**Who needs it and why**
- Builders of machine tools and moulding cells need a loader that bolts onto their own machine table.
- The product is a three-axis servo truss robot. It takes finished parts out and puts fresh blanks in.
- On one visit it must bring a blank and remove a part, with either one presented downward.

**Performance**
- Payload: 5 kg in all. Parts have a round shank of 25 to 30 mm with a collar.
- Speeds: 1.5 m/s along the machine, 1.2 m/s across, 1.8 m/s vertically.
- Working zone: 1,400 mm along the machine, from 250 to 700 mm in front of the table's edge, and from 250 mm above to 300 mm below the table's top.
- Repeatability: 0.1 mm, approached from one side.

**Limits**
- At most 2,700 mm long, 1,600 mm deep and 2,000 mm above the table, in any position.
- Mass: at most 400 kg.
- 220 V supply and 1.9 kW of servo power.

**Interfaces**
- The table has six holes for M16 screws from below, in two rows 280 mm apart at 350 mm pitch. Two 8 mm dowels stand 452 mm apart, 25 mm behind the pattern's centre line. The front row lies 40 mm behind the table's edge.
- The control cabinet is separate and plugs in by a size 24 B connector.
- Air is 5 to 7 bar, G1/4.

**Environment and safety**
- Indoors in oil mist, inside the machine's guard fence. No daily greasing.
- Stop category 1 to IEC 60204-1. Neither the vertical axis nor the part may fall when power or air is cut.
- Wearing parts must be standard catalogue items.

**Volume, price and making**
- 200 a year, at no more than €15,000 to the machine builder, without cabinet.
- The maker is a machine-building shop. Its deburring drum takes nothing over 300 mm long, and longer edges are brushed by hand.

**Design reasoning**

**Working over the edge of a table**

The robot stands behind the table's edge and works in front of it and below it, so most of its moving mass hangs forward. Each slide also needs room to stop outside the working zone. I choose 1,850, 670 and 700 mm between buffers, which leaves 1,630, 580 and 650 mm between the limit switches.

The swap on one visit settles the hand. With one gripper, every part costs a second trip. I put two grippers at right angles on a wrist that swings 90°, so either can point down. The wrist needs only two positions. An air cylinder gives those for less than a fourth servo, which the price and the 1.9 kW both argue against.

I estimate the moving masses, with payload, at 77 kg along the machine, 38 kg across and 12 kg vertically. I size the carriage for a fault in which the vertical drive brakes at its 1,120 N peak with the ram 0.91 m out:

1,120 × 0.91 + 26 × 9.81 × 0.91 + 39 × 9.81 × 0.39 ≈ 1,400 N m.

If the cross drive brakes too, 890 N at 1.1 m height adds about 1,000 N m at the table.

**A pedestal in the middle, and a beam that must not twist**

Legs at the beam's ends would need over 2 m of the host's table. One central pedestal needs an 800 × 360 mm base. Two 60 × 120 × 4 mm columns stand on it. The tipping moment is 2.4 kN m in all. With the arm at one end of its travel, the load overhangs the nearer column, which then takes 890 × 1.33 / 0.54 ≈ 2.2 kN of the cross drive's force and about 3.8 kN m: over a section modulus of about 40,000 mm³, 95 MPa. A web joins the columns, and braces carry two top plates outward beneath the beam.

The overhanging arm twists the beam. A closed 180 × 100 × 5 mm steel section has a torsion constant near 10 million mm⁴. An open channel of the same outline and wall has about 16,000. Over the 740 mm between the inner supports, the static 490 N m twists the closed section by 0.11 mrad, or 0.1 mm at the hand.

Milling the whole beam would be costly. I weld on three 6 mm pads and mill only those, in one set-up, with shoulders for two rails and a rack. Twelve hollow levelling screws carry the beam. An M16 screw passes through each into a nut bar inside the beam, so tightening does not crush the hollow section.

**Three slides and their drives**

For the long axis I consider a ball screw. A 20 mm screw of 20 mm lead must turn at 4,500 rpm for 1.5 m/s, but at this length it whirls near 700 rpm. A rack has no such limit. A 24-tooth, module 2 pinion moves 151 mm a turn. With a 5:1 reducer, a 2.39 N m servo gives 2.39 × 5 × 0.9 / 0.024 ≈ 445 N. At the 1,340 N peak, 77 kg stops from full speed in 65 mm, and the switches trip 110 mm before the buffers.

The carriage rides on four size 20 blocks in rows 130 mm apart. The 1,400 N m puts about 5.4 kN on each block, and the off-centre vertical load adds up to 1 kN, against a rating of 17.8 kN.

The cross arm is an aluminium extrusion, 75 × 120 mm, weighing about 10 kg. The same section in steel would weigh 30 kg, all of it accelerated. Alone it would sag 0.16 mm under the 38 kg at full reach, so a ribbed bracket deepens it near the carriage. At 200 a year a casting die is not worth buying, so the bracket is sand cast in A356, with 1.5° draft and 3 mm of stock on its two milled faces.

A circulating cross belt would stretch over twice the length. I clamp the belt along the arm and let the drive ride on the saddle. A 1.27 N m servo with a 24-tooth pulley gives about 295 N. The belt is set to 900 N, just above the 890 N peak, so its slack side stays tight.

The vertical servo turns a 36-tooth pulley and gives 375 N. Its brake holds 2.4 × 5 / 0.0286 ≈ 420 N at the belt, against 118 N of weight. The ram is an 80 × 40 mm extrusion on a size 15 rail, in two blocks 120 mm apart. All three motors run at about 3,000 rpm at the required speeds.

**Holding the part while it swings**

A 40 mm bore cylinder gives 628 N at 5 bar and works a 19.5 mm crank through a short link. The link leans far over at the turned stop, so its side thrust goes into a guided bronze crosshead, not the piston rod. The wrist turns on four sealed bearings.

I limit normal acceleration to 15 m/s². With the hand level, 5 kg in the sideways gripper, lifted at that rate, asks for 5 × (15 + 9.81) × 0.0985 ≈ 12 N m. I expect only about 10 N m of holding torque there, so the controller lifts a full load in that gripper at no more than 9 m/s², with no cross move at the same time.

The fingers are C45 with a hollow whose two serrated edges centre the shank. At 15 m/s² upward, 5 kg pulls 124 N. With 250 N of grip and a friction of 0.2, I can count on 50 N. The part's collar must therefore hook into the fingers' recess.

**Lines, covers and the shop**

Thirteen cables run from the base connector through a trench under the web and up a conduit, and ten of them go on by energy chains. A third chain takes six air lines and the sensor cable to the ram. Closed-centre valves hold the wrist and jaws when the feed is vented. A central lubricator feeds all ten guide blocks and the rack.

Flat parts are laser or plasma cut, covers are folded from DC01, and small blocks are sawn and drilled in jigs. Small parts go through the drum. Everything longer needs hand brushing, from the pedestal's plates, carriage and saddle to the hood, front cover, side duct and both cable trays.

**Building it**

The pedestal is welded and painted, and the beam is levelled and locked. The rails, rack and blocks follow. The arm and carriage are joined on the bench, squared, and only then reamed and dowelled. The saddle is also built on the bench and slides on from the arm's outer end before the outer stop goes on. The ram, wrist, hands, lines and covers come last. Both hands come off as one unit, and a jack screw behind the saddle tightens the vertical belt.

**Check against the brief**

- Payload of 5 kg: missed until the fingers fit the buyer's collar. Friction gives only 50 N of the 124 N, so the load depends on the collar, which may stand only about 0.9 mm proud of the shank and be less than 7 mm thick to fit the recess. The 250 N is doubtful for a gripper of this size until the ordered unit is checked, and the wrist's figures hold only with the part's centre of mass between the fingers. The recess must be cut to the buyer's collar, in thicker fingers if need be, and the wrist recalculated for his part's true centre of mass. Fully open, the fingers' edges stand 16 mm out and 6.2 mm to either side, and pass 2 × √(16² + 6.2²) ≈ 34 mm endways; a wider collar also needs grippers with more stroke.
- Speeds: met at 1.5, 1.2 and 1.8 m/s, with no motor speed in reserve.
- Working zone: met with the present grippers, to be checked with spring-closed ones, which may be at most 281 − 250 = 31 mm longer. Travel along the machine is 1,630 mm. Both hands reach from 215 to 790 mm in front of the edge, and from 281 mm above to 366 mm below the table's top. At the near limit and below the table's top, a part in the sideways hand may stick out at most 90 mm beyond the fingertips, less whatever length the new grippers add.
- Swap with either hand down: met with the present grippers, as the controller keeps the ram at rest while the wrist swings. The part then asks for up to 5 × 9.81 × 0.108 ≈ 5.3 N m, and the cylinder gives at least 7.5 N m.
- Shanks of 25 to 30 mm: met; the fingers take 23 to 32 mm.
- Repeatability of 0.1 mm: to be tested. At full drop the hand hangs almost 1 m below blocks 120 mm apart, which magnifies any play about eight times. The blocks' preload isn't specified yet and must be chosen first.
- Size: met at about 2,390 × 1,380 × 1,800 mm, swept with empty hands, against 2,700 × 1,600 × 2,000 mm.
- Mass: met by estimate, at 320 to 340 kg of the 400 allowed.
- Supply: met, at 220 V and 750 + 400 + 750 = 1,900 W.
- Table, connector and air: met, with six M16 threads in rows 280 mm apart at 350 mm pitch, the front row 40 mm behind the edge, 8 mm dowel holes 452 mm apart and 25 mm back, a size 24 B connector and a G1/4 inlet.
- Stop category 1: to be tested with the cabinet. Nothing falling: missed for the part. The brake holds the ram, but trapped air holds the jaws only as long as the valves and seals do not leak. Both grippers must therefore have closing springs that hold 5 kg without air; their force has to be worked out, and such grippers are longer and heavier, so the wrist and the reach must be recalculated for them too. Trapped air alone holds the wrist as well, so a raised part could sink with its hand: the cylinder needs a rod lock, and any length this adds comes off the 31 mm.
- Oil mist: to be tested; wipers and sealed bearings are fitted, and all five rails have plugs in their screw holes, which would otherwise carry oil and dirt past the wipers. The IO board stands bare under an unsealed hood and needs a protective coating. No daily greasing: met for the blocks and rack, as 0.25 l lasts 250 / (11 × 0.03) ≈ 760 strokes, or one every ten minutes for five days. The wrist's crosshead has no oil line, and needs one or a dry-running liner.
- Catalogue wearing parts: met for rails, belts, bearings, rack, pinion and grippers. The pinion is bought with its bore and keyway finished, since one of our own would miss this. The fingers, the belts' three plain rollers and the wrist's crosshead with its guide plate and clevis are our own, so this is missed for them; will the buyer accept them as spares from us?
- Price: not shown; parts and labour must be costed at 200 a year against the €15,000.

Braking at peak force would have three weak spots. A limit-switch stop of the vertical slide would far exceed 15 m/s², and one of the cross slide would reach 890 / 38 ≈ 23 m/s², so the hand could lift off its stop. With the inertia of its motor and reducer, I estimate that the vertical slide would need about 30 mm to stop, but it has 25 mm, so the buffer would take the rest. Near the top, such a stop could also slacken the short belt run above the ram's clamp. I therefore limit these two drives: they brake every move and every stop at no more than 9 m/s² vertically and 15 m/s² across, and reach the switches at 0.5 and 0.9 m/s at most. The slides then stop in 0.5² / (2 × 9) = 0.014 m and 0.9² / (2 × 15) = 0.027 m, which leaves about 20 ms for switch and drive to react, at some cost in cycle time; that must be timed with the cabinet. In a power cut the drives may not hold these limits, and the brake then stops the ram. A peak-force stop in 30 mm means 1.8² / (2 × 0.03) = 54 m/s², and on the way down the brake gives (420 − 118) / (1,120 − 118) of that, about 16 m/s². A full load in the sideways gripper then asks for 5 × (16 + 9.81) × 0.0985 ≈ 13 N m against about 10, so the hand would still lift off its stop. The wrist needs a larger cylinder for this, which must be tested with the cabinet too; any length it adds also comes off the 31 mm. With a full load in the sideways gripper, 0.053 m below the pivot, the controller never moves these two slides together: stopping both at once asks for 5 × ((9 + 9.81) × 0.0985 + 15 × 0.053) ≈ 13 N m, against about 10. The vertical stop alone takes 9.3 N m of that, so if the recalculated wrist bears less, the braking and the speeds at the switches must come down with it.

The model that follows has neither the spring-closed grippers nor fingers cut to the buyer's collar, nor the wrist's rod lock, larger cylinder and crosshead lubrication. I will not release it until all these, the wrist recalculated for them, the blocks' preload, the board's coating, the price and the buyer's answer on the spares are settled.

design.py (build123d, millimetres) builds the pieces and their assembly, and ends with product, the parts list, where each made piece names the folder of its shop programs. Its other words: bodies: what moves as one, the first standing still; joins: how the copies of a body hold; joints: a tree, each at 0 in the pose drawn; stops: copies that meet at the end of a range; loops: pins that close a linkage; couples: gears, screws, belts and cables; cables: drawn only; order: each copy with the way it comes from, and how far; show: about six seconds of the product at work; stands: false if it is held, hung or bolted down; mounted: what a wall, door or bench holds; edge: stands at a table's edge; yearly: how many are made in a year; spec: the ratings, loads, sizes and flows of such a product; drives: what moves each axis; tools: tool points with their payload; tolerances: datums, sizes and fits that matter, by piece. Part 1 of 5:

FILE: design.py
"""Three-axis servo truss robot on a welded pedestal, with a 90 degree air wrist and two grippers."""
import math
from functools import cache

from build123d import *


XP, XN, YP, YN, ZP, ZN = (1, 0, 0), (-1, 0, 0), (0, 1, 0), (0, -1, 0), (0, 0, 1), (0, 0, -1)
BOTH = (-1, 1)
CUT = Mode.SUBTRACT
UP, DOWN = (Align.CENTER, Align.CENTER, Align.MIN), (Align.CENTER, Align.CENTER, Align.MAX)

# Metric screws: pitch, clearance hole, cap head, counterbore, hexagon key, button head
PITCH = {3: 0.5, 4: 0.7, 5: 0.8, 6: 1, 8: 1.25, 16: 2}
CLEAR = {3: 3.4, 4: 4.5, 5: 5.5, 6: 6.6, 8: 9, 16: 17.5}
HEAD = {3: 5.5, 4: 7, 5: 8.5, 6: 10, 8: 13, 16: 24}
SPOT = {5: 9.5, 6: 11, 8: 14.5}
KEY = {3: 2.5, 4: 3, 5: 4, 6: 5, 8: 6, 16: 14}
BUTTON = {3: 5.7, 4: 7.6, 5: 9.5, 6: 10.5}
SUNK = 2.24  # ISO 10642 head, in diameters
LEAD = 0.5  # lead-in chamfer
SEAT_FIT = 0.01  # light press on the bearings' outer rings
CLINCH = (5.4, 0.9, 7.9, 2)  # M4 self-clinching nut: shank and its length, body and its height
DOWEL, SMALL_DOWEL = (5, 16), (4, 10)  # ISO 2338, half in each piece
SLOT_TRAVEL, SLOT_PLAY = 1, 0.02  # in wrist and hands the second dowel of a pair stands in a slot: its room along and across
EDGE_BREAK, CORNER_R = 0.4, 2  # the cut plates' edges are broken before they are coated, and their free corners rounded

# Profile rails by size: height, waist, screw, hole, counterbore and its depth; blocks: height, gap, width, length, steel length, holes, thread depth
RAIL_PITCH, SEAT_STOCK = 60, 0.5
SHOULDER_W, SHOULDER_H, LEDGE_W, LEDGE_H = 4, 2.5, 5, 1.5  # rails and rack are pushed against milled shoulders, blocks against ledges
OIL_RING, OIL_RING_SEAT, OIL_SIDE_PORT = (5, 1), 0.8, 21  # a block's top port has an O-ring, its side ports an M5 thread
RAIL = {20: dict(h=17.5, waist=14.6, screw=5, hole=6, head=9.5, sink=8.5), 15: dict(h=15, waist=11, screw=4, hole=4.5, head=7.5, sink=5.3)}
BLOCK = {20: dict(h=30, gap=4.6, w=44, length=77.5, steel=50.5, along=36, across=32, deep=6), 15: dict(h=28, gap=4.3, w=34, length=61.4, steel=39.4, along=26, across=26, deep=5)}

# Pedestal
BASE_L, BASE_W, BASE_T = 800, 360, 30
BASE_CHAMFER = 1  # more than the plasma cut wanders
ANCHORS = [(x, s * 140, 0) for x in (-350, 0, 350) for s in BOTH]  # M16, tapped from below
BASE_DOWELS = [(s * 226, 25) for s in BOTH]  # behind the web; they locate it on the host's table
COLUMN_X, COLUMN_W, COLUMN_D, COLUMN_H, COLUMN_WALL, COLUMN_R = 270, 60, 120, 830, 4, 8
WEB_T, OVAL_L, OVAL_H, OVAL_Z, OVAL_PITCH = 12, 260, 80, 430, 200
PORT_X, PORT_Z, PORT_D = 170, 796, 50.5  # the two round openings near the web's top
GUSSET_W, GUSSET_H, GUSSET_T = 100, 520, 12
BRACE_L, BRACE_H, BRACE_T, BRACE_TIP, BRACE_ARC = 545, 335, 15, 18, (235, -148)
BRACE_WINDOW = [(62, -53, 6), (62, -222, 5), (325, -53, 6)]
TOP_X, TOP_L, TOP_W, TOP_T = 235, 610, 160, 25
TOP_Z = BASE_T + COLUMN_H
JACK_X, JACK_PITCH, JACK_Y = 590, 220, 45
JACK_D, JACK_THREAD_PITCH, JACK_L, JACK_AF, JACK_HEX = 30, 2, 42, 40, 15
JACK_RING, JACK_RING_HOLE = (37, 14), 4.5  # the lock ring, and its holes for a pin spanner
JACKS = [(k * JACK_PITCH, s * JACK_Y) for k in (-1, 0, 1) for s in BOTH]
CONDUIT_Y, CONDUIT_D, CONDUIT_BORE, ELBOW_R, ELBOW_D, ELBOW_SOCKET = -40, 42.5, 35, 28, 50, 25
CLAMP_Z, CLAMP_W, CLAMP_H, CLAMP_SCREW = (228, 565), 66, 18, 26
INLET_AT, INLET, INLET_WINDOW, INLET_SCREW = (-140, 60), (140, 43, 28), (112, 37), (65, 16)  # size 24 B connector, on the base behind the web
INLET_PINS = [(2, 3, 2.5)] * 2 + [(2, 4, 1)] * 3 + [(5, 5, 1)]  # its modules for motors, encoders and control: rows, columns, pin
TRENCH_W, TRENCH_H, CUFF_D, CUFF_H, CUFF_FLANGE, CUFF_GRIP = 56, 24, 48, 5, (54, 2), 0.3  # the cables' way under the web
LID, LID_T, LID_RECESS, LID_EDGE = ((-212, -68), (-82, 92)), 3, 3.5, 7
REGULATOR_AT, REGULATOR_SCREW = (-185, 680), 12  # behind the web

# Beam and traverse
BEAM_L, BEAM_W, BEAM_H, BEAM_WALL, BEAM_R = 2334, 180, 100, 5, 12
BEAM_Z = TOP_Z + TOP_T
BEAM_TOP = BEAM_Z + BEAM_H
NUT_BAR, PLUG_WELD = (480, 30, 16), 16.5
CAP_T, CAP_SPIGOT, CAP_SCREW = 3, 22, (10, 22)
PAD_SPAN, PAD_T, X_RAIL_L, X_RAIL_Y, X_RAIL_HOLES = (-12.5, 17.5), 6, 2270, 65, 38
RAIL_Z = BEAM_TOP + PAD_T
MODULE, PINION_TEETH, PINION_FACE, PINION_HUB, PINION_L, BACKLASH, KEYWAY = 2, 24, 20, 38, 38, 0.1, 2.8
PINION_R = MODULE * PINION_TEETH / 2
RACK_L, RACK_SIDE, RACK_X, RACK_Y, RACK_BACK, RACK_HOLES, RACK_PAD_SPAN = 2000, 20, -30, -14, 8, 17, (-12, 13)
HORN_T, HORN_H, HORN_L, HORN_TOP, HORN_BUFFER = 20, 60, 30, 13, 48
STOP_BAR = (25, 110, 20)
STOP_TONGUE, TONGUE_SCREWS = (75, 50), [(x, s * 14) for x in (-35, -60) for s in BOTH]  # reaches back between the rails
BUFFER_D, BUFFER_L, BUFFER_STUD = 20, 15, 10
DOG, DOG_LEAD = (120, 12, 8), 110  # on the beam it trips its switch this far before the buffer
DOG_SCREW, SWITCH_GAP = 45, {8: 1, 12: 2}  # half of each switch's range; set by its thread and lock nut
X_RANGE, Y_RANGE, Z_RANGE, WRIST_RANGE, JAW_STROKE = (-470, 1380), (-440, 230), (-645, 55), (-90, 0), 7

CHAIN_W, CHAIN_H, CHAIN_R, CHAIN_LINK, CHAIN_WALL, CHAIN_SCREW, SHOE_T, SHOE_GAP = 54, 28, 55, 36, 5, 14, 4, 2
CHAIN_STUD, CHAIN_STUDS = 4, (9, 27)  # the moving end bracket's studs, and how far from the chain's end they stand in its cheeks
X_CHAIN_Y, X_CHAIN_Z, X_CHAIN_BEND, X_CHAIN_FIXED, X_CHAIN_END = 139, 970, -915, -185, -640
X_TRAY_SPAN, X_TRAY_W, X_TRAY_BACK, X_TRAY_SCREW_Z, TRAY_LIP, TRAY_T = (-1160, -175), 82, 56, 40, 20, 2
X_TRAY_Z = X_CHAIN_Z - CHAIN_R - CHAIN_H / 2 - TRAY_T
X_TRAY_SCREWS = [-1120 + 225 * k for k in range(5)]

# Carriage; its origin is the middle of its top, over the beam's centre line
CARRIAGE_X, CARRIAGE_L, CARRIAGE_Y, CARRIAGE_T, X_BLOCK_X = -455, 400, (-112, 100), 24, 143
CARRIAGE_Z = RAIL_Z + BLOCK[20]["h"] + CARRIAGE_T
PINION_X, PINION_Y = -35, RACK_Y - RACK_BACK + RACK_SIDE - MODULE + PINION_R
MOUNT_L, MOUNT_W, MOUNT_T, MOUNT_RECESS, MOUNT_SLOT, MOUNT_SCREW = 112, 120, 10, 14, 2, (40, 49)
X_SWITCHES = [(-185, -35), (-155, -35)]
X_DOGS = [CARRIAGE_X + x + end - s * (DOG_LEAD - DOG[0] / 2) for (x, _), end, s in zip(X_SWITCHES, X_RANGE, BOTH)]
NOZZLE_AT, X_MANIFOLD = (-105, RACK_Y - RACK_BACK + RACK_SIDE - MODULE), (-152, 14)  # the nozzle drips on the rack's pitch line
MANIFOLD, MANIFOLD_PITCH, MANIFOLD_PORT = (56, 22, 14), 16, (9, 6, 8)  # oil distributor; a port's diameter, length and height
CHAIN_ARM, CHAIN_ARM_T, CHAIN_ARM_SCREWS = ((-228, -176), (54, 172)), 4, [(-188, 65), (-188, 90)]
CHAIN_ARM_NOTCH = 90  # up to here it ends flush with the carriage, clear of the stop horn

# Cross arm; its origin lies on the rail face, at half height, over the beam's centre line
ARM_X, ARM_W, ARM_H, ARM_SPAN, ARM_R = -350, 75, 120, (-1042, 257), 3
ARM_FACE, ARM_BACK, ARM_FLOOR, ARM_ROOF = 8, 6, 12, 8  # walls of the extrusion
SEAT_T, SEAT_SPAN, SEAT_NOSE = 20, (-722, 100), -700
ARM_Z = CARRIAGE_Z + SEAT_T + ARM_H / 2
ARM_BOLTS = [(s * 18, y) for y in (-92, -20, 80) for s in BOTH]
NOSE_BOLTS = [(s * 18, SEAT_NOSE) for s in BOTH]
ARM_DOWELS = [(0, -55), (0, 40)]
ARM_PORTS, ARM_PORT_D = [(-934, 6), (68, 6)], 18
Y_RAIL_Y, Y_RAIL_L, Y_RAIL_Z, Y_RAIL_HOLES = -550, 926, 42, 16
PLATE_Y, PLATE_L, PLATE_H, PLATE_SCREW = -861, 96, 35, 40
ARM_CAP_SPIGOT, ARM_CAP_SCREW = 14, (7, 25)
STOP_BLOCK, STOP_AXIS, STOP_SCREW, STOP_DOWEL = (24, 28, 22), 11.5, 8, 18.5
BRACKET_W, BRACKET_WEB, BRACKET_RIB, BRACKET_RIM, BRACKET_DRAFT, BRACKET_STOCK = 52, 8, 12, 11, 1.5, 3
BRACKET_L, BRACKET_H, BRACKET_TIP, BRACKET_KNEE, BRACKET_TOE = 562, 114, (-538, -29), (-66, -84), -40
BRACKET_RIBS = [-479 + 79 * k for k in range(6)]
FLANGE_W, FLANGE_T, FLANGE_STEP, FLANGE_SCREW, FLANGE_SUNK = 100, 26, 12, 38, 1
BRACKET_BOLTS = [(s * 12, y) for y in BRACKET_RIBS[::2] + BRACKET_RIBS[-1:] for s in BOTH]
Y_TRAY_X, Y_TRAY_W, Y_TRAY_Z, Y_TRAY_SPAN = -132, 75, -115, (-905, -140)
HANGER_Y, HANGER_W, HANGER_T, HANGER_SCREW, HANGER_SCREW_Z = (-703, -240), 80, 3, 25, -42
Y_CHAIN_BEND, Y_CHAIN_FIXED = -730, -580
Y_CHAIN_Z = Y_TRAY_Z + TRAY_T + CHAIN_H / 2 + CHAIN_R
JUNCTION_Y, JUNCTION_SCREW = 135, 48
OILER_Y, OILER_SCREWS = 252, [(-42, -30), (-42, 30)]

# Toothed belts, HTD 5M, polyurethane with high-flex steel cords. The open cross belt is set to 900 N, its drive's peak force;
# the endless vertical belt to 600 N a strand, over half of its drive's.
BELT_PITCH, BELT_BACK, BELT_LAND, BELT_TOOTH = 5, 1.13, 0.57, 2.05
Y_BELT_X, Y_BELT_W, Y_TEETH, Y_BELT_SPAN = -30, 25, 24, (-1040, -15)
GRIP_L, GRIP_W, GRIP_T, GRIP_TAIL, GRIP_SCREW, GRIP_PLATE, GROOVE = 30, 46, 8, 30, (18, 8), 4, (3.4, 2.2)
LUG, LUG_SCREW, LUG_GAP, TAIL_SCREW = (32, 12, 12), 10, 7, 12
Z_BELT_X, Z_BELT_W, Z_TEETH, Z_BELT_TEETH = 32.5, 25, 36, 348
Y_PULLEY_R, Z_PULLEY_R = (n * BELT_PITCH / (2 * math.pi) for n in (Y_TEETH, Z_TEETH))

# Saddle; its origin lies on its rear face, behind the ram's centre line, at the arm's half height
SADDLE_Y, SADDLE_T, SADDLE_SPAN, SADDLE_Z, SADDLE_PEAK = -471, 12, (-66, 71), (-547, 280), 297
Y_BLOCKS, Z_BLOCKS, Z_RAIL_Y = (-40, 45), (-515, -395), -30  # vertical guide
STRIKER, STRIKER_SPAN, STRIKER_SCREWS = 25, (-74, 116), (-30, 40)  # the inner stop keeps the hands clear of the base
Y_MANIFOLD, OIL_WAYS = (2, -135), [(-7, y) for y in (92, 98, 104)]  # three oil lines pass through the striker
Y_STOPS = [SADDLE_Y + y + end + s * BUFFER_L for y, end, s in zip(STRIKER_SPAN, Y_RANGE, BOTH)]
SIDE_T, SIDE_W, SIDE_SCREWS = 8, 92, [*range(-530, -79, 50), 80, 140, 210]
BRIDGE_L, BRIDGE_T, BRIDGE_Z, BRIDGE_SPAN, BRIDGE_SCREWS = 75, 16, 190, (-64, 60), (-40, 12, 48)
DRIVE_T, DRIVE_NOSE, DRIVE_Z, DRIVE_MAST, DRIVE_WINDOW = 10, (-91, 150), 70, (-2, 250), ((-48, -10), (199, 221))
DRIVE_X = -BRIDGE_L - DRIVE_T
Y_PULLEY, Z_PULLEY = (-31, 149), (30, 262)
ROLLER_D, ROLLER_L, IDLER_D, IDLER_FLANGE, IDLER_L = 40, 29, 40, 44, 31
ROLLER_Z = ARM_H / 2 + GRIP_T + BELT_LAND + BELT_BACK + ROLLER_D / 2
ROLLERS = [(Y_PULLEY[0] + s * (Y_PULLEY_R + BELT_BACK + ROLLER_D / 2), ROLLER_Z) for s in BOTH]
IDLER_R = IDLER_D / 2 + BELT_TOOTH + BELT_LAND
Z_CENTRES = (Z_BELT_TEETH * BELT_PITCH - math.pi * (Z_PULLEY_R + IDLER_R)) / 2
IDLER = (Z_PULLEY[0] - Z_PULLEY_R + IDLER_R, Z_PULLEY[1] - Z_CENTRES)  # the run that carries the ram is upright
IDLER_BEARING, PIVOT_BEARING = (12, 17.1, 28, 8), (10, 12.9, 19, 5)  # 6001 and 6800: bore, inner ring, outside, width
AXLE_COLLAR, AXLE_GAP, AXLE_PILOT, AXLE_FOOT = 6, 8, (10, 2.5), (24, 2)
AXLE_L = AXLE_COLLAR + AXLE_GAP + 2 * IDLER_BEARING[3]
IDLER_BLOCK, IDLER_LUG_Z = (12, 25, 30), -498
HOOD_T, HOOD_BACK, HOOD_FRONT, HOOD_STEP, HOOD_Z, HOOD_SIDE, HOOD_NOTCH = 1.5, -336, -2, -18, (113, 305), 82.5, ((-136, -58), 153)
HOOD_REAR_SCREWS, HOOD_SIDE_SCREWS = [(-45, 207), (60, 207)], [(-300, 130), (-120, 130)]
COVER_TOP, COVER_FLANGE, COVER_SCREW_X, COVER_SCREWS = 283, 25, 91, (-520, -260, 0, 245)
DUCT_X, DUCT_D, DUCT_Z, DUCT_SCREW_X, DUCT_SCREWS = (32, 101), 20, (-437, 270), 22, (-415, -85, 240)
DECK_T, DECK_WALL, DECK_RIM, DECK_SCREWS, DECK_OPENING = 2, 215, 140, [(24, 130), (48, 130)], ((-192, -132), (18, 62))
BEARER, BEARER_Y, BEARER_SCREWS, BEARER_BOLTS = (215, 10, 35), 8, (-20, -110, -200), (7, 28)
VALVES_AT, VALVE_SCREW = (-245, 45), 42
BOARD_L, BOARD_W, BOARD_T, BOARD_AT, STANDOFF_L = 120, 70, 1.6, (8, 162), 10
BOARD_HOLES = [(s * (BOARD_L / 2 - 5), t * (BOARD_W / 2 - 5)) for s in BOTH for t in BOTH]
LINK_BRACKET_X, LINK_BRACKET_Y, LINK_BRACKET_SCREWS = -118, (-52, 12), [(-133, -38), (-133, -2)]
BOARD_PLUGS = dict(host=(2, 27), hands=(38, 27), y_home=(12, 10), y_end=(28, 10), z_home=(44, 10), z_end=(44, -8), wrist=(12, -25), lower=(26, -25), side=(40, -25))
Y_SWITCHES, Y_SWITCH_Z, Y_SWITCH_LEAD = (-35, -5), 45, 45
Y_DOGS = [SADDLE_Y + y + end - s * (Y_SWITCH_LEAD - DOG[0] / 2) for y, end, s in zip(Y_SWITCHES, Y_RANGE, BOTH)]
Y_CHAIN_X = Y_TRAY_X - BLOCK[20]["h"]
Z_CHAIN_Y, Z_CHAIN_H, Z_CHAIN_R, Z_CHAIN_BEND, Z_CHAIN_FIXED, Z_CHAIN_END = -28, 22, 78, 560, 214, 228  # the loop stands high enough to clear the saddle at the lower stop
Z_CHAIN_HOLE = 22  # from its fixed end to its screws
Z_CHAIN_X = -BRIDGE_L + Z_CHAIN_H / 2 + Z_CHAIN_R

# Ram; its origin is the middle of its lower end
RAM_D, RAM_W, RAM_L, RAM_WALL, RAM_Z = 40, 80, 910, 4, -620
RAM_STEP, RAM_BACK, RAM_BOSS = -8, 5, (6.5, 27)  # its back steps in for the belt, and one corner is solid for screws
RAM_X = SADDLE_T + BLOCK[15]["h"] + RAM_D / 2
Z_RAIL_Z, Z_RAIL_L, Z_RAIL_HOLES = 457.5, 905, 15
RAM_DOG, RAM_DOG_X, RAM_DOG_Z, RAM_DOG_SCREW, Z_SWITCH_LEAD = (25, 20, 30), 4, 785, 7.5, 25
Z_STOPS = [RAM_Z + RAM_DOG_Z + end + s * (RAM_DOG[2] / 2 + BUFFER_L) for end, s in zip(Z_RANGE, BOTH)]
Z_SWITCHES = [z - s * (BUFFER_L + Z_SWITCH_LEAD) for z, s in zip(Z_STOPS, BOTH)][::-1]
CATCH_Z, CATCH_L, CATCH_W, CATCH_H, CATCH_PLATE, CATCH_BEVEL, CATCH_SCREW, CATCH_BOLT = 779.5, 40, 10, 39, 5, 2.5, (15.5, 15), 6
CATCH_Y = Z_PULLEY[0] - Z_PULLEY_R - BELT_BACK
RAM_PORT, RAM_PORT_D, RAM_SHOE_SCREWS = (-20, 815), 25, [(12, 857), (12, 875)]
FOOT_T, FOOT_X, FOOT_Y, FOOT_PLUG, FOOT_SCREW, HOSE_WINDOW = 12, 24, (-42, 44), 20, (31, 10), ((-8, 12), (-7, 22))
FOOT_BOLTS, FOOT_DOWELS = [(-10, -30), (0, 33)], [(s * 19, 18) for s in BOTH]  # two M6 draw the foot against the ram's end
WRIST_PLATE_T, WRIST_PLATE_Y = 12, (-66, 44)
WRIST_SCREWS = [(s * 19, y) for s in BOTH for y in (0, 36)]
CYLINDER_Y, CYLINDER_SIDE, CYLINDER_L, CYLINDER_HOLES, CYLINDER_ROD, CYLINDER_PORT, CYLINDER_STROKE = -38.5, 53, 74.5, 40, 16, 9, 35
CYLINDER_Z = -FOOT_T - WRIST_PLATE_T
SHELF_Z, SHELF_TIP, SHELF_SCREW = -69, 5, 10
SPLITTER, SPLITTER_Z, SPLITTER_SCREW = (8, 30, 18), -40, 10
UNIONS = [(s * 15, y) for s in BOTH for y in (14, 33)]

# Wrist and hands; their origin is the middle of the pivot
# The link leans far over at the turned stop, where the load pulls hardest, and the guided rod eye takes its side thrust.
CRANK, CRANK_ANGLE, CRANK_BOSS, ROD_Y, FORK_GAP = 19.5, 12, 6, 17.5, 6.4
LINK_L, LINK_R, LINK_T, LINK_PIN, LINK_PIN_L, LINK_BUSH, LINK_GRIP = 17, 5.5, 6, 5, 20, 7, 0.02
GUIDE_W, GUIDE_Y, GUIDE_PLAY, GUIDE_T, GUIDE_Z, GUIDE_SCREW_Z, EYE_STUD = 29, 12, 0.04, 5, (-12, 26), (9, 21), 12
ROD_IN, ROD_SPARE = 7, 1.25  # the stops are met before the piston reaches either end
ROD_OUT = ROD_IN + ROD_SPARE
PIVOT_DROP, CLEVIS_W, CLEVIS_T, CLEVIS_GAP, CHEEK_R, CHEEK_HEEL = 44.5, 54, 10, 23, 12.5, 26
CHEEK_NOTCH, PIVOT_CAP, PIVOT_PLAY = ((3, 11), 26, 2), (21, 3, 0.5), 0.01
STOP_PAD, STOP_SHIM = (10, 4.5, 8), 1  # head, its height, and shank; 0.3 of shim moves the level stop a degree
CRANK_PIN = (CRANK * math.cos(math.radians(CRANK_ANGLE)), CRANK * math.sin(math.radians(CRANK_ANGLE)))
EYE_Z = CRANK_PIN[1] + math.sqrt(LINK_L**2 - (ROD_Y - CRANK_PIN[0]) ** 2)
EYE_DROP = PIVOT_DROP - ROD_OUT - EYE_Z
KNUCKLE_W, KNUCKLE_R, KNUCKLE_NOSE, FORK_STEPS = 22, 9, -30, [(3, 6), (6.5, -2)]
SPACER_D, SPACER_L = 12.5, (CLEVIS_W - KNUCKLE_W) / 2 - 2 * PIVOT_BEARING[3]
TOOL_Z, TOOL_T, TOOL_W, TOOL_NOSE, TOOL_Y = -13, 8, 50, 30, (-74, 31)
STOP_FACE = TOOL_Z + STOP_PAD[1] + STOP_SHIM
CLIP_AT, CLIP_D, CLIP_W, CLIP_T, CLIP_SCREW = (-19, -4), 4, 10, 1.2, 10
KNUCKLE_SCREWS, KNUCKLE_DOWELS = [(s * 6, y) for y in (-18, 8.5) for s in BOTH], [(0, 0), (0, -24)]
HEEL_Y, HEEL_SCREW, HEEL_DOWEL, NOSE_STOP = 18, 7, 16, 10
SIDE_HAND_T, SIDE_HAND_W, SIDE_HAND_H, SIDE_HAND_Z, DOWN_HAND_Y = 10, 40, 58, -53, -48.5
GRIPPER, GRIPPER_RAIL, GRIPPER_SCREW, GRIPPER_DOWEL, GRIPPER_SIDE_HOLE, GRIPPER_PORTS = (46, 28, 55), (52, 14, 8), 12, 9, 16, (12, 32)
JAW_TOP, FINGER_W, FINGER_H, FINGER_FOOT, FINGER_X, FINGER_SCREW = 63.5, 16, 24, 4, (0.5, 9, 16), 4.5
FINGER_SEAT = (16, 3)  # a hollow whose two edges centre a round blank: diameter and depth
FINGER_TEETH, TOOTH_DEPTH, FINGER_RECESS = (6.5, 8, 9.5, 19.5, 21, 22.5), 0.6, ((11, 18), 2)  # the edges are serrated, and a collar hooks in the recess
REED, CYLINDER_REEDS = (5, 2.4, 22), [(-8, 20), (8, 55)]

# Protective earth: an M5 stud on the web, on the cross arm and on the drive plate
WEB_EARTH, ARM_EARTH, SADDLE_EARTH = (-110, 760), (JUNCTION_Y, 45), (35, 158)
EARTH_PALM, EARTH_TUBE, EARTH_REACH, EARTH_WASHER = (8.5, 1.7), (4.8, 3.1, 7), 15.75, 0.6

# Servo motors and planetary reducers by frame size
MOTOR = {60: dict(spigot=50, circle=70, screw=4, shaft=14, reach=30), 80: dict(spigot=70, circle=90, screw=5, shaft=19, reach=35)}
REDUCER = {
    60: dict(spigot=50, circle=70, screw=5, shaft=16, reach=42, key=(5, 20), stage=47),
    80: dict(spigot=60, circle=70, screw=6, shaft=20, reach=40, key=(6, 25), stage=57),
}
X_MOTOR_L, Y_MOTOR_L, Z_MOTOR_L, REDUCER_L, ADAPTER_L, ANGLE_H, ANGLE_REACH, RATIO = 130, 110, 165, {60: 85, 80: 115}, 28, 100, 80, 5


# ---------------------------------------------------------------- features
def about(size, middle=0):
    return middle - size / 2, middle + size / 2


def row(count, pitch, middle=0):
    return [middle + (k - (count - 1) / 2) * pitch for k in range(count)]


def square(side, a=0, b=0):
    return [(a + s * side / 2, b + t * side / 2) for s in BOTH for t in BOTH]


def bolt_circle(d, a=0, b=0):
    return square(d / math.sqrt(2), a, b)


def on(axis, level, points):
    """Points of a pattern on the plane that stands square to the axis at that level."""
    return [{"x": (level, u, v), "y": (u, level, v), "z": (u, v, level)}[axis] for u, v in points]


def facing(points, way):
    return [Plane(p, z_dir=way).location for p in points]


def frame(origin, x, z):
    return Plane(origin, x_dir=x, z_dir=z).location


def outline(points):
    """A face through corners (u, v), or (u, v, radius) where they are rounded."""
    ends = []
    for before, here, after in zip(points[-1:] + points[:-1], points, points[1:] + points[:1]):
        p = Vector(*here[:2])
        if len(here) == 2:
            ends.append((p,))
            continue
        a, b = (Vector(*before[:2]) - p).normalized(), (Vector(*after[:2]) - p).normalized()
        half = math.radians(a.get_angle(b)) / 2
        reach = here[2] / math.tan(half)
        ends.append((p + a * reach, p + (a + b).normalized() * (here[2] / math.sin(half) - here[2]), p + b * reach))
    edges = [Edge.make_three_point_arc(*e) for e in ends if len(e) == 3]
    edges += [Edge.make_line(a[-1], b[0]) for a, b in zip(ends, ends[1:] + ends[:1]) if (a[-1] - b[0]).length > 1e-6]
    return Face(Wire(edges))


def panel(u, v, r=0):
    return outline([(a, b, r) if r else (a, b) for a, b in ((u[0], v[0]), (u[1], v[0]), (u[1], v[1]), (u[0], v[1]))])


def disc(d, u=0, v=0):
    return Face(Wire.make_circle(d / 2, Plane((u, v, 0))))


def hexagon(af):
    return outline([(af / math.sqrt(3) * math.cos(k * math.pi / 3), af / math.sqrt(3) * math.sin(k * math.pi / 3)) for k in range(6)])


def folded(points, t):
    """The section of a sheet that is bent at radius t; the points follow the outside of its first bend, turning left."""
    ways = [(Vector(*b) - Vector(*a)).normalized() for a, b in zip(points, points[1:])]
    near, far = [], []
    for p, a, b in zip(points, ways[:1] + ways, ways + ways[-1:]):
        shift = (a + b) * (t / (1 + a.dot(b)))
        turn = a.cross(b).Z
        radii = () if abs(turn) < 1e-6 else (2 * t, t) if turn > 0 else (t, 2 * t)
        near.append((*p, *radii[:1]))
        far.append((p[0] - shift.Y, p[1] + shift.X, *radii[1:]))
    return outline(near + far[::-1])


def slab(axis, span, *faces, mode=Mode.ADD):
    """Extrudes sketches along an axis: they are drawn in (y, z) for x, (x, z) for y and (x, y) for z."""
    plane = {"x": Plane.YZ.offset(span[0]), "y": Plane.XZ.offset(-span[0]), "z": Plane.XY.offset(span[0])}[axis]
    way = {"x": XP, "y": YP, "z": ZP}[axis]
    extrude(Sketch([plane * f for face in faces for f in face.faces()]), amount=span[1] - span[0], dir=way, mode=mode)


def turned(points, mode=Mode.ADD):
    """Revolves a half section of (radius, z) about z."""
    revolve(Plane.XZ * outline(points), Axis.Z, mode=mode)


def bore(points, way, steps):
    """Holes of one half section, (diameter, depth), that go in from faces looking toward way."""
    section = [(0, 0), *((d / 2, -z) for d, z in steps)]
    tool = Solid.revolve(Plane.XZ * outline(section + [(0, -steps[-1][1])] * bool(steps[-1][0])), 360, Axis.Z)
    add([place * tool for place in facing(points, way)], mode=CUT)


def drill(points, way, d, depth):
    bore(points, way, [(d, 0), (d, depth)])


def ream(points, way, d, depth):
    bore(points, way, [(d + 2 * LEAD, 0), (d, LEAD), (d, depth)])


def dowel_hole(points, way, dowel):
    """A blind reamed hole for half of a dowel."""
    d, depth = dowel[0], dowel[1] / 2 + 0.5
    bore(points, way, [(d + 2 * LEAD, 0), (d, LEAD), (d, depth), (0, depth + 0.3 * d)])


def hole_and_slot(pair, way, dowel, depth):
    """Takes the two dowels of another piece: a reamed hole locates on the first, and a slot that points at it clocks on the second."""
    hole, slot = (Vector(p) for p in pair)
    seat, width = Plane(slot, x_dir=slot - hole, z_dir=way), dowel[0] + SLOT_PLAY
    section = lambda w: seat * panel(about(w + SLOT_TRAVEL), about(w), w / 2)
    ream([hole], way, dowel[0], depth)
    extrude(section(width), amount=depth, dir=-seat.z_dir, mode=CUT)
    extrude(section(width + 2 * LEAD), amount=LEAD, dir=-seat.z_dir, taper=45, mode=CUT)


def tap(points, way, m, depth):
    """A blind tapped hole, drilled two pitches deeper."""
    core, deep = round(m - PITCH[m], 1), depth + 2 * PITCH[m]
    bore(points, way, [(m, 0), (m, depth), (core, depth), (core, deep), (0, deep + 0.3 * core)])


def counterbore(points, way, m, sunk, depth):
    bore(points, way, [(SPOT[m], 0), (SPOT[m], sunk), (CLEAR[m], sunk), (CLEAR[m], depth)])


def countersink(points, way, m, depth):
    bore(points, way, [(SUNK * m, 0), (CLEAR[m], (SUNK * m - CLEAR[m]) / 2), (CLEAR[m], depth)])


def block_holes(size, along, across):
    return [(along + s * BLOCK[size]["along"] / 2, across + t * BLOCK[size]["across"] / 2) for s in BOTH for t in BOTH]


def oil_port(size):
    """How far a block's oil port lies from its middle."""
    return (BLOCK[size]["steel"] + BLOCK[size]["length"]) / 4 - size / 10


# Patterns that two pieces share
INLET_SCREWS = [(INLET_AT[0] + s * INLET_SCREW[0], INLET_AT[1] + t * INLET_SCREW[1]) for s in BOTH for t in BOTH]
LID_SCREWS = [(x - s * LID_EDGE, y) for x, s in zip(LID[0], BOTH) for y in row(3, (LID[1][1] - LID[1][0]) / 2 - LID_EDGE, sum(LID[1]) / 2)]
RACK_SCREWS = row(RACK_HOLES, 2 * RAIL_PITCH)
X_OIL_PORTS = [(s * (X_BLOCK_X - oil_port(20)), t * X_RAIL_Y) for s in BOTH for t in BOTH]
Z_OIL_PORTS = [(Z_RAIL_Y, z + oil_port(15)) for z in Z_BLOCKS]
X_MANIFOLD_SCREWS, Y_MANIFOLD_SCREWS = ([(u + s * MANIFOLD_PITCH / 2, v) for s in BOTH] for u, v in (X_MANIFOLD, Y_MANIFOLD))
X_RAIL_SCREWS = row(X_RAIL_HOLES, RAIL_PITCH)
Y_RAIL_SCREWS = [(y, s * Y_RAIL_Z) for s in BOTH for y in row(Y_RAIL_HOLES, RAIL_PITCH, Y_RAIL_Y)]
Z_RAIL_SCREWS = [(Z_RAIL_Y, z) for z in row(Z_RAIL_HOLES, RAIL_PITCH, Z_RAIL_Z)]
X_BLOCK_SCREWS = [p for s in BOTH for t in BOTH for p in block_holes(20, s * X_BLOCK_X, t * X_RAIL_Y)]
Y_BLOCK_SCREWS = [p for y in Y_BLOCKS for t in BOTH for p in block_holes(20, y, t * Y_RAIL_Z)]
Z_BLOCK_SCREWS = [(y, z) for at in Z_BLOCKS for z, y in block_holes(15, at, Z_RAIL_Y)]
BEAM_BOLTS = [(s * JACK_X + x, y) for s in BOTH for x, y in JACKS]
STOP_BAR_SCREWS = [(s * (BEAM_L / 2 - CAP_SCREW[0]), t * CAP_SCREW[1]) for s in BOTH for t in BOTH]
X_DOG_SCREWS = [(x + s * DOG_SCREW, X_SWITCHES[0][1]) for x in X_DOGS for s in BOTH]
Y_DOG_SCREWS = [(y + s * DOG_SCREW, Y_SWITCH_Z) for y in Y_DOGS for s in BOTH]
CLAMP_SCREWS = [(-PORT_X + s * CLAMP_SCREW, z) for z in CLAMP_Z for s in BOTH]
REGULATOR_SCREWS = [(REGULATOR_AT[0] + s * REGULATOR_SCREW, REGULATOR_AT[1] + 45) for s in BOTH]
MOUNT_SCREWS = [(s * MOUNT_SCREW[0], t * MOUNT_SCREW[1]) for s in BOTH for t in BOTH]
ARM_ON_CARRIAGE = ARM_X - ARM_W / 2 - CARRIAGE_X
Y_STOP_SCREWS = [(y + s * STOP_BLOCK[0] / 2, t * STOP_SCREW) for y, s in zip(Y_STOPS, BOTH) for t in BOTH]
Z_STOP_X = RAM_X + RAM_DOG_X
Z_STOP_SCREWS = [(Z_STOP_X + t * STOP_SCREW, z + s * STOP_BLOCK[0] / 2) for z, s in zip(Z_STOPS, BOTH) for t in BOTH]
GRIP_Y = (Y_BELT_SPAN[0] + GRIP_L / 2, Y_BELT_SPAN[1] - GRIP_L / 2)
GRIP_SCREWS = [(s * GRIP_SCREW[0], t * GRIP_SCREW[1]) for s in BOTH for t in BOTH]
TAIL_SCREWS = [(s * TAIL_SCREW, (GRIP_L + GRIP_TAIL) / 2) for s in BOTH]
PULL_LUG_Y = Y_BELT_SPAN[1] + GRIP_TAIL + LUG_GAP + LUG[1] / 2
HANGER_SCREWS = [(y + s * HANGER_SCREW, HANGER_SCREW_Z) for y in HANGER_Y for s in BOTH]
ARM_CAP_SCREWS = [(y - s * ARM_CAP_SCREW[0], t * ARM_CAP_SCREW[1]) for y, s in zip(ARM_SPAN, BOTH) for t in BOTH]
ARM_BACK_SCREWS = [(JUNCTION_Y + s * JUNCTION_SCREW, 0) for s in BOTH] + [(OILER_Y + y, z) for y, z in OILER_SCREWS]
SIDE_Y = (SADDLE_SPAN[0] + SIDE_T / 2, SADDLE_SPAN[1] - SIDE_T / 2)
Z_CHAIN_SCREWS = [(Z_CHAIN_Y + s * CHAIN_SCREW, Z_CHAIN_FIXED + Z_CHAIN_HOLE) for s in BOTH]
STANDOFFS = [(BOARD_AT[0] + y, BOARD_AT[1] + z) for y, z in BOARD_HOLES]
VALVE_SCREWS = [(VALVES_AT[0] + s * VALVE_SCREW, VALVES_AT[1]) for s in BOTH]
BEARER_ENDS = [(BEARER_Y, HOOD_Z[0] + DECK_T + z) for z in BEARER_BOLTS]
RAM_DOG_SCREWS = [(0, s * RAM_DOG_SCREW) for s in BOTH]
SPLITTER_SCREWS = [(s * SPLITTER_SCREW, SPLITTER_Z) for s in BOTH]
SHELF_SCREWS = [(s * SHELF_SCREW, CYLINDER_Z + WRIST_PLATE_T / 2) for s in BOTH]
CATCH_SCREWS = [(s * CATCH_SCREW[0] - CATCH_H / 2, t * CATCH_SCREW[1]) for s in BOTH for t in BOTH]
HEEL_SCREWS, HEEL_DOWELS = ([(s * x, HEEL_Y) for s in BOTH] for x in (HEEL_SCREW, HEEL_DOWEL))
LOWER_DOWELS = [(s * GRIPPER_DOWEL, DOWN_HAND_Y) for s in BOTH]
SIDE_GRIPPER_Z = SIDE_HAND_Z - TOOL_Z + TOOL_T
SIDE_DOWELS = [(s * GRIPPER_DOWEL, SIDE_GRIPPER_Z) for s in BOTH]
CATCH_BOLTS = [(CATCH_Y - CATCH_W / 2, CATCH_Z + s * CATCH_BOLT) for s in BOTH]


# ---------------------------------------------------------------- pedestal
def make_base_plate():
    """The cables pass under the web in a trench, from the connector's window to the conduit."""
    window = [about(size, middle) for size, middle in zip(INLET_WINDOW, INLET_AT)]
    with BuildPart() as plate:
        slab("z", (0, BASE_T), panel(about(BASE_L), about(BASE_W), CORNER_R))
        chamfer(plate.edges().filter_by(Plane.XY), BASE_CHAMFER)
        slab("z", (0, LID_RECESS), panel(*LID, 8), mode=CUT)
        slab("z", (0, TRENCH_H), panel(about(TRENCH_W, -PORT_X), (CONDUIT_Y - TRENCH_W / 2, window[1][1] + 2), 8), mode=CUT)
        slab("z", (0, BASE_T), panel(*window, 4), mode=CUT)
        drill([(-PORT_X, CONDUIT_Y, BASE_T)], ZP, CUFF_D, BASE_T - TRENCH_H)
        tap(ANCHORS, ZN, 16, 19)
        ream(on("z", 0, BASE_DOWELS), ZN, 8, BASE_T)
        tap(on("z", LID_RECESS, LID_SCREWS), ZN, 4, 7)
        tap(on("z", BASE_T, INLET_SCREWS), ZP, 4, 10)
    return plate.part


def make_base_lid():
    """Shuts the trench from below; it is bedded in sealant."""
    with BuildPart() as lid:
        slab("z", (0, LID_T), panel(*[(a + 0.5, b - 0.5) for a, b in LID], 8))
        countersink(on("z", 0, LID_SCREWS), ZN, 4, LID_T)
    return lid.part


def make_column():
    with BuildPart() as column:
        with BuildSketch():
            RectangleRounded(COLUMN_W, COLUMN_D, COLUMN_R)
            offset(amount=-COLUMN_WALL, mode=CUT)
        extrude(amount=COLUMN_H)
    return column.part


def make_web():
    half, crown = COLUMN_X - COLUMN_W / 2, TOP_X - 2
    with BuildPart() as web:
        with BuildSketch(Plane.XZ):
            add(outline([(-half, 0), (half, 0), (half, COLUMN_H), (crown, COLUMN_H), (crown, COLUMN_H + TOP_T - 2), (-crown, COLUMN_H + TOP_T - 2), (-crown, COLUMN_H), (-half, COLUMN_H)]))
            with Locations([(0, z) for z in row(3, OVAL_PITCH, OVAL_Z)]):
                SlotOverall(OVAL_L, OVAL_H, mode=CUT)
            with Locations([(s * PORT_X, PORT_Z) for s in BOTH]):
                Circle(PORT_D / 2, mode=CUT)
        extrude(amount=WEB_T / 2, both=True)
        drill(on("y", -WEB_T / 2, CLAMP_SCREWS + REGULATOR_SCREWS), YN, 5, WEB_T)
        tap(on("y", WEB_T / 2, [WEB_EARTH]), YP, 5, 7.5)
    return web.part


def make_gusset():
    with BuildPart() as gusset:
        slab("x", about(GUSSET_T), outline([(0, 0), (GUSSET_W, 0), (GUSSET_W, 6), (4, GUSSET_H), (0, GUSSET_H)]))
    return gusset.part


def make_brace():
    with BuildPart() as brace:
        with BuildSketch(Plane.XZ):
            with BuildLine():
                Polyline((BRACE_L, -BRACE_TIP), (BRACE_L, 0), (0, 0), (0, -BRACE_H), (8, -BRACE_H))
                ThreePointArc((8, -BRACE_H), BRACE_ARC, (BRACE_L, -BRACE_TIP))
            make_face()
            add(outline(BRACE_WINDOW), mode=CUT)
        extrude(amount=BRACE_T / 2, both=True)
    return brace.part


def make_top_plate():
    with BuildPart() as plate:
        slab("z", (0, TOP_T), panel((TOP_X - JACK_X, TOP_X - JACK_X + TOP_L), about(TOP_W), CORNER_R))
        drill(on("z", TOP_T, JACKS), ZP, JACK_D, TOP_T)
    return plate.part


def make_jack_sleeve():
    """Hollow levelling screw: its tip carries the beam, and the M16 screw through it holds the beam down."""
    r, relief = JACK_D / 2, JACK_D / 2 - 1.5
    with BuildPart() as sleeve:
        slab("z", (-JACK_HEX, 0), hexagon(JACK_AF))
        turned([(0, 0), (relief, 0), (relief, 4), (r, 5.5), (r, JACK_L - 1.5), (relief, JACK_L), (0, JACK_L)])
        drill([(0, 0, JACK_L)], ZP, CLEAR[16], JACK_L + JACK_HEX)
    return sleeve.part


def make_jack_ring():
    """Tightened against the top plate, it takes the play out of the sleeve's thread and locks the setting."""
    r, height = JACK_RING[0] / 2, JACK_RING[1]
    with BuildPart() as ring:
        turned([(JACK_D / 2, 0), (r - LEAD, 0), (r, LEAD), (r, height), (JACK_D / 2, height)])
        for s in BOTH:
            bore([(0, s * r, height / 2)], (0, s, 0), [(JACK_RING_HOLE, 0), (JACK_RING_HOLE, r)])
    return ring.part


# ---------------------------------------------------------------- beam
def make_nut_bar():
    with BuildPart() as bar:
        Box(*NUT_BAR, align=UP)
        drill([(x, 0, 0) for x in row(3, JACK_PITCH)], ZN, 16, NUT_BAR[2])
    return bar.part


def make_beam():
    with BuildPart() as beam:
        with BuildSketch(Plane.YZ):
            with Locations((0, BEAM_H / 2)):
                RectangleRounded(BEAM_W, BEAM_H, BEAM_R)
            offset(amount=-BEAM_WALL, mode=CUT)
        extrude(amount=BEAM_L / 2, both=True)
        drill(on("z", 0, BEAM_BOLTS), ZN, CLEAR[16], BEAM_WALL)
        drill([(s * JACK_X + x, t * JACK_Y, 0) for s in BOTH for t in BOTH for x in row(2, JACK_PITCH)], ZN, PLUG_WELD, BEAM_WALL)  # the nut bars are plug welded
        drill(on("z", BEAM_H, STOP_BAR_SCREWS), ZP, CLEAR[8], BEAM_WALL)
        drill([(s * (BEAM_L / 2 + CAP_T - STOP_BAR[0] / 2 + x), y, BEAM_H) for s in BOTH for x, y in TONGUE_SCREWS], ZP, 6, BEAM_WALL)
        drill(on("z", BEAM_H, X_DOG_SCREWS), ZP, 4, BEAM_WALL)
        drill([(x, BEAM_W / 2, X_TRAY_Z + X_TRAY_SCREW_Z - BEAM_Z) for x in X_TRAY_SCREWS], YP, 5, BEAM_WALL)
        reliefs = [(x, s * X_RAIL_Y) for s in BOTH for x in X_RAIL_SCREWS] + [(RACK_X + x, RACK_Y) for x in RACK_SCREWS]
        drill(on("z", BEAM_H, reliefs), ZP, CLEAR[5], BEAM_WALL)  # room for the tips of the rail and rack screws
    return beam.part


def pad(length, span, edge, screws):
    """A seat with its shoulder at y = edge."""
    with BuildPart() as bar:
        slab("x", about(length), panel(span, (0, PAD_T)), panel((edge, span[1]), (PAD_T, PAD_T + SHOULDER_H)))
        drill([(x, 0, PAD_T) for x in screws], ZP, 5, PAD_T)
    return bar.part


def make_rail_pad():
    return pad(X_RAIL_L, PAD_SPAN, 20 / 2, X_RAIL_SCREWS)


def make_rack_pad():
    return pad(RACK_L, RACK_PAD_SPAN, RACK_BACK, RACK_SCREWS)


def make_beam_cap():
    """Its spigot lies against the beam's roof and takes the stop bar's screws."""
    w, top = BEAM_W - 2 * BEAM_WALL - 1, BEAM_H / 2 - BEAM_WALL
    with BuildPart() as cap:
        slab("x", (0, CAP_T), panel(about(BEAM_W), about(BEAM_H), BEAM_R))
        slab("x", (-CAP_SPIGOT, 0), panel(about(w), (0.5 - top, top), BEAM_R - BEAM_WALL + 1))
        slab("x", (-CAP_SPIGOT, 0), panel(about(w - 10), (5.5 - top, top - 22), 10), mode=CUT)
        tap([(-CAP_SCREW[0], s * CAP_SCREW[1], top) for s in BOTH], ZP, 8, 16)
    return cap.part


def make_stop_horn():
    with BuildPart() as horn:
        slab("y", about(HORN_T), outline([(0, 0), (HORN_L, 0), (HORN_L, 18), (HORN_TOP, 28, 22), (HORN_TOP, HORN_H, 5), (0, HORN_H, 2)]))
        drill([(0, 0, HORN_BUFFER)], XN, 6, HORN_TOP)
    return horn.part


def make_stop_bar():
    """The horns are welded to its ends; its tongue holds it down against their leverage."""
    x, y, (reach, width) = STOP_BAR[0] / 2, STOP_BAR[1] / 2, STOP_TONGUE
    half = [(x, y), (-x, y), (-x, width / 2, 8), (-reach, width / 2, 6)]
    with BuildPart() as bar:
        slab("z", (0, STOP_BAR[2]), outline(half + [(u, -v, *r) for u, v, *r in half[::-1]]))
        drill([(x - CAP_T - CAP_SCREW[0], s * CAP_SCREW[1], STOP_BAR[2]) for s in BOTH], ZP, CLEAR[8], STOP_BAR[2])
        drill(on("z", STOP_BAR[2], TONGUE_SCREWS), ZP, CLEAR[6], STOP_BAR[2])
    return bar.part


def make_switch_dog():
    with BuildPart() as dog:
        Box(*DOG, align=UP)
        countersink([(s * DOG_SCREW, 0, DOG[2]) for s in BOTH], ZP, 4, DOG[2])
    return dog.part


def make_beam_tray():
    with BuildPart() as tray:
        slab("x", X_TRAY_SPAN, folded([(0, X_TRAY_BACK), (0, 0), (X_TRAY_W, 0), (X_TRAY_W, TRAY_LIP)], TRAY_T))
        drill([(x, 0, X_TRAY_SCREW_Z) for x in X_TRAY_SCREWS], YN, CLEAR[5], TRAY_T)
        drill([(X_CHAIN_FIXED - CHAIN_SCREW, X_CHAIN_Y - BEAM_W / 2 + s * CHAIN_SCREW, 0) for s in BOTH], ZN, CLEAR[4], TRAY_T)
    return tray.part


# ---------------------------------------------------------------- carriage
def make_carriage():
    with BuildPart() as plate:
        slab("z", (-CARRIAGE_T, 0), panel(about(CARRIAGE_L), CARRIAGE_Y, 3))
        edge = -X_RAIL_Y - BLOCK[20]["w"] / 2
        slab("z", (-CARRIAGE_T - LEDGE_H, -CARRIAGE_T), *[panel(about(BLOCK[20]["steel"], s * X_BLOCK_X), (edge - LEDGE_W, edge)) for s in BOTH])
        slab("z", (-MOUNT_RECESS, 0), panel(about(MOUNT_L + 0.4, PINION_X), about(MOUNT_W + 2 * MOUNT_SLOT, PINION_Y), 8), mode=CUT)
        drill([(PINION_X, PINION_Y, 0)], ZP, 2 * PINION_R + 12, CARRIAGE_T)
        drill([(PINION_X + x, PINION_Y + y, 0) for x, y in MOUNT_SCREWS], ZP, 6, CARRIAGE_T)
        counterbore(on("z", 0, X_BLOCK_SCREWS), ZP, 5, 9, CARRIAGE_T)
        counterbore([(ARM_ON_CARRIAGE + x, y, -CARRIAGE_T) for x, y in ARM_BOLTS], ZN, 8, 9, CARRIAGE_T)
        ream([(ARM_ON_CARRIAGE + x, y, 0) for x, y in ARM_DOWELS], ZP, 8, CARRIAGE_T)
        tap([(ARM_ON_CARRIAGE + s * FLANGE_SCREW, CARRIAGE_Y[0], -CARRIAGE_T / 2) for s in BOTH], YN, 8, 16)
        tap(on("z", 0, CHAIN_ARM_SCREWS), ZP, 6, 14)
        drill(on("z", 0, X_SWITCHES), ZP, 12, CARRIAGE_T)
        drill(on("z", 0, X_OIL_PORTS + [NOZZLE_AT]), ZP, 5, CARRIAGE_T)
        tap(on("z", 0, X_MANIFOLD_SCREWS), ZP, 4, 8)
    return plate.part


def make_reducer_plate():
    """Slides in the carriage's recess to set the pinion's mesh."""
    with BuildPart() as plate:
        with BuildSketch():
            RectangleRounded(MOUNT_L, MOUNT_W, 8)
            with Locations(MOUNT_SCREWS):
                SlotCenterToCenter(2 * MOUNT_SLOT, CLEAR[6], rotation=90, mode=CUT)
        extrude(amount=MOUNT_T)
        bore([(0, 0, MOUNT_T)], ZP, [(REDUCER[80]["spigot"] + 2 * LEAD, 0), (REDUCER[80]["spigot"], LEAD), (REDUCER[80]["spigot"], 3.5), (2 * PINION_R + 6, 3.5), (2 * PINION_R + 6, MOUNT_T)])
        countersink(on("z", 0, bolt_circle(REDUCER[80]["circle"])), ZN, 6, MOUNT_T)
    return plate.part

def make_pinion():
    """A catalogue gear, bought with its bore and keyway finished."""
    base, root, tip = PINION_R * math.cos(math.radians(20)), PINION_R - 1.25 * MODULE, PINION_R + MODULE
    involute = lambda r: math.tan(a := math.acos(min(base / r, 1))) - a
    half = lambda r: (math.pi * MODULE / 2 - BACKLASH) / (2 * PINION_R) + involute(PINION_R) - involute(r)
    polar = lambda r, a: (r * math.cos(a), r * math.sin(a))
    radii, step = [base + (tip - base) * (k / 5) ** 2 for k in range(6)], 2 * math.pi / PINION_TEETH
    shaft, key = REDUCER[80]["shaft"], REDUCER[80]["key"][0]
    with BuildPart() as pinion:
        with BuildSketch():
            with BuildLine():
                for a in (k * step for k in range(PINION_TEETH)):
                    for s in BOTH:
                        Line(polar(root, a + s * half(base)), polar(base, a + s * half(base)))
                        Spline([polar(r, a + s * half(r)) for r in radii])
                    ThreePointArc(polar(tip, a - half(tip)), polar(tip, a), polar(tip, a + half(tip)))
                    ThreePointArc(polar(root, a + half(base)), polar(root, a + step / 2), polar(root, a + step - half(base)))
            make_face()
        extrude(amount=PINION_FACE)
        turned([(0, PINION_FACE), (PINION_HUB / 2, PINION_FACE), (PINION_HUB / 2, PINION_L - 1), (PINION_HUB / 2 - 1, PINION_L), (0, PINION_L)])
        ream([(0, 0, PINION_L)], ZP, shaft, PINION_L)
        slab("z", (0, PINION_L), panel((0, shaft / 2 + KEYWAY), about(key)), mode=CUT)  # DIN 6885 keyway
        drill([(PINION_HUB / 2, 0, (PINION_FACE + PINION_L) / 2)], XP, 5, PINION_HUB / 2)
    return pinion.part


def make_chain_arm():
    (x0, x1), (y0, y1), end = *CHAIN_ARM, -CARRIAGE_L / 2
    with BuildPart() as arm:
        slab("z", (0, CHAIN_ARM_T), outline([(x, y, 5) for x, y in ((end, y0), (x1, y0), (x1, y1), (x0, y1), (x0, CHAIN_ARM_NOTCH), (end, CHAIN_ARM_NOTCH))]))
        drill(on("z", 0, CHAIN_ARM_SCREWS), ZN, CLEAR[6], CHAIN_ARM_T)
        drill([(X_CHAIN_END - CARRIAGE_X - CHAIN_LINK / 2, X_CHAIN_Y + s * CHAIN_SCREW, 0) for s in BOTH], ZN, CLEAR[4], CHAIN_ARM_T)
    return arm.part


# ---------------------------------------------------------------- cross arm
def bracket_side(stock=0):
    """The bracket's outline and its pockets, seen along the beam; the origin is the top of the root face."""
    (tip_y, tip_z), (knee_y, knee_z) = BRACKET_TIP, BRACKET_KNEE
    chord = lambda y: tip_z + (knee_z - tip_z) * (y - tip_y) / (knee_y - tip_y) + BRACKET_RIM
    side = outline([(-FLANGE_STEP - 4, stock), (-BRACKET_L, stock), (-BRACKET_L, -10, 4), (tip_y, tip_z, 12), (knee_y, knee_z, 14), (BRACKET_TOE, -BRACKET_H, 12), (-FLANGE_STEP - 4, -BRACKET_H)])
    top, rib = -BRACKET_RIM, BRACKET_RIB / 2
    bays = [(tip_y + 26, BRACKET_RIBS[0] - rib)] + [(a + rib, b - rib) for a, b in zip(BRACKET_RIBS, BRACKET_RIBS[1:])]
    pockets = [outline([(a, top, 3), (a, chord(a), 3), (b, chord(b), 3), (b, top, 3)]) for a, b in bays]
    a, b = BRACKET_RIBS[-1] + rib, -FLANGE_T - 6
    pockets.append(outline([(a, top, 3), (a, chord(a), 3), (knee_y + 6, chord(knee_y + 6), 10), (b, BRACKET_RIM - BRACKET_H - 3, 3), (b, top, 3)]))
    flange = outline([(stock, stock), (-FLANGE_T, stock), (-FLANGE_T, -BRACKET_H, 4), (-FLANGE_STEP, -BRACKET_H, 4), (-FLANGE_STEP, -55, 8), (stock, -33, 4)])
    return side, pockets, flange


def bracket_casting(stock=0):
    """The casting, parted in its middle plane, with stock on the top and root faces."""
    side, pockets, flange = bracket_side(stock)
    with BuildPart() as casting:
        extrude(Plane.YZ * side, amount=BRACKET_W / 2, dir=XP, taper=BRACKET_DRAFT)
        extrude(Plane.YZ * flange, amount=FLANGE_W / 2, dir=XP, taper=BRACKET_DRAFT)
        for pocket in pockets:
            extrude(Plane.YZ.offset(BRACKET_W / 2) * pocket, amount=(BRACKET_W - BRACKET_WEB) / 2, dir=XN, taper=BRACKET_DRAFT, mode=CUT)
        fillet([e for e in casting.edges() if abs(e.center().X - BRACKET_WEB / 2) < 1e-3], 2.1)
        mirror(about=Plane.YZ)
    return casting.part


def make_arm_bracket():
    with BuildPart() as bracket:
        add(bracket_casting(BRACKET_STOCK))
        slab("x", about(FLANGE_W), panel((-BRACKET_L - 1, 0), (-BRACKET_H - 1, 0)), mode=Mode.INTERSECT)
        tap(on("z", 0, BRACKET_BOLTS), ZP, 6, 12)
        sunk = FLANGE_SUNK + (SUNK * 8 - CLEAR[8]) / 2
        bore([(s * FLANGE_SCREW, -FLANGE_T, -CARRIAGE_T / 2) for s in BOTH], YN, [(SUNK * 8 + 2 * FLANGE_SUNK, 0), (CLEAR[8], sunk), (CLEAR[8], FLANGE_T)])
    return bracket.part


def make_arm_seat():
    with BuildPart() as seat:
        slab("z", (0, SEAT_T), panel(about(ARM_W), SEAT_SPAN))
        countersink([(x, CARRIAGE_Y[0] + y, SEAT_T) for x, y in BRACKET_BOLTS], ZP, 6, SEAT_T)
        countersink(on("z", 0, NOSE_BOLTS), ZN, 8, SEAT_T)
        drill(on("z", 0, ARM_BOLTS), ZN, CLEAR[8], SEAT_T)
        ream(on("z", 0, ARM_DOWELS), ZN, 8, SEAT_T)
    return seat.part


ARM_HOLLOW = ((ARM_BACK - ARM_W, -ARM_FACE), (ARM_FLOOR - ARM_H / 2, ARM_H / 2 - ARM_ROOF))
Y_RAIL_EDGES = [s * Y_RAIL_Z + 20 / 2 for s in BOTH]


def arm_section():
    return panel((-ARM_W, 0), about(ARM_H), ARM_R) - panel(*ARM_HOLLOW, 2)
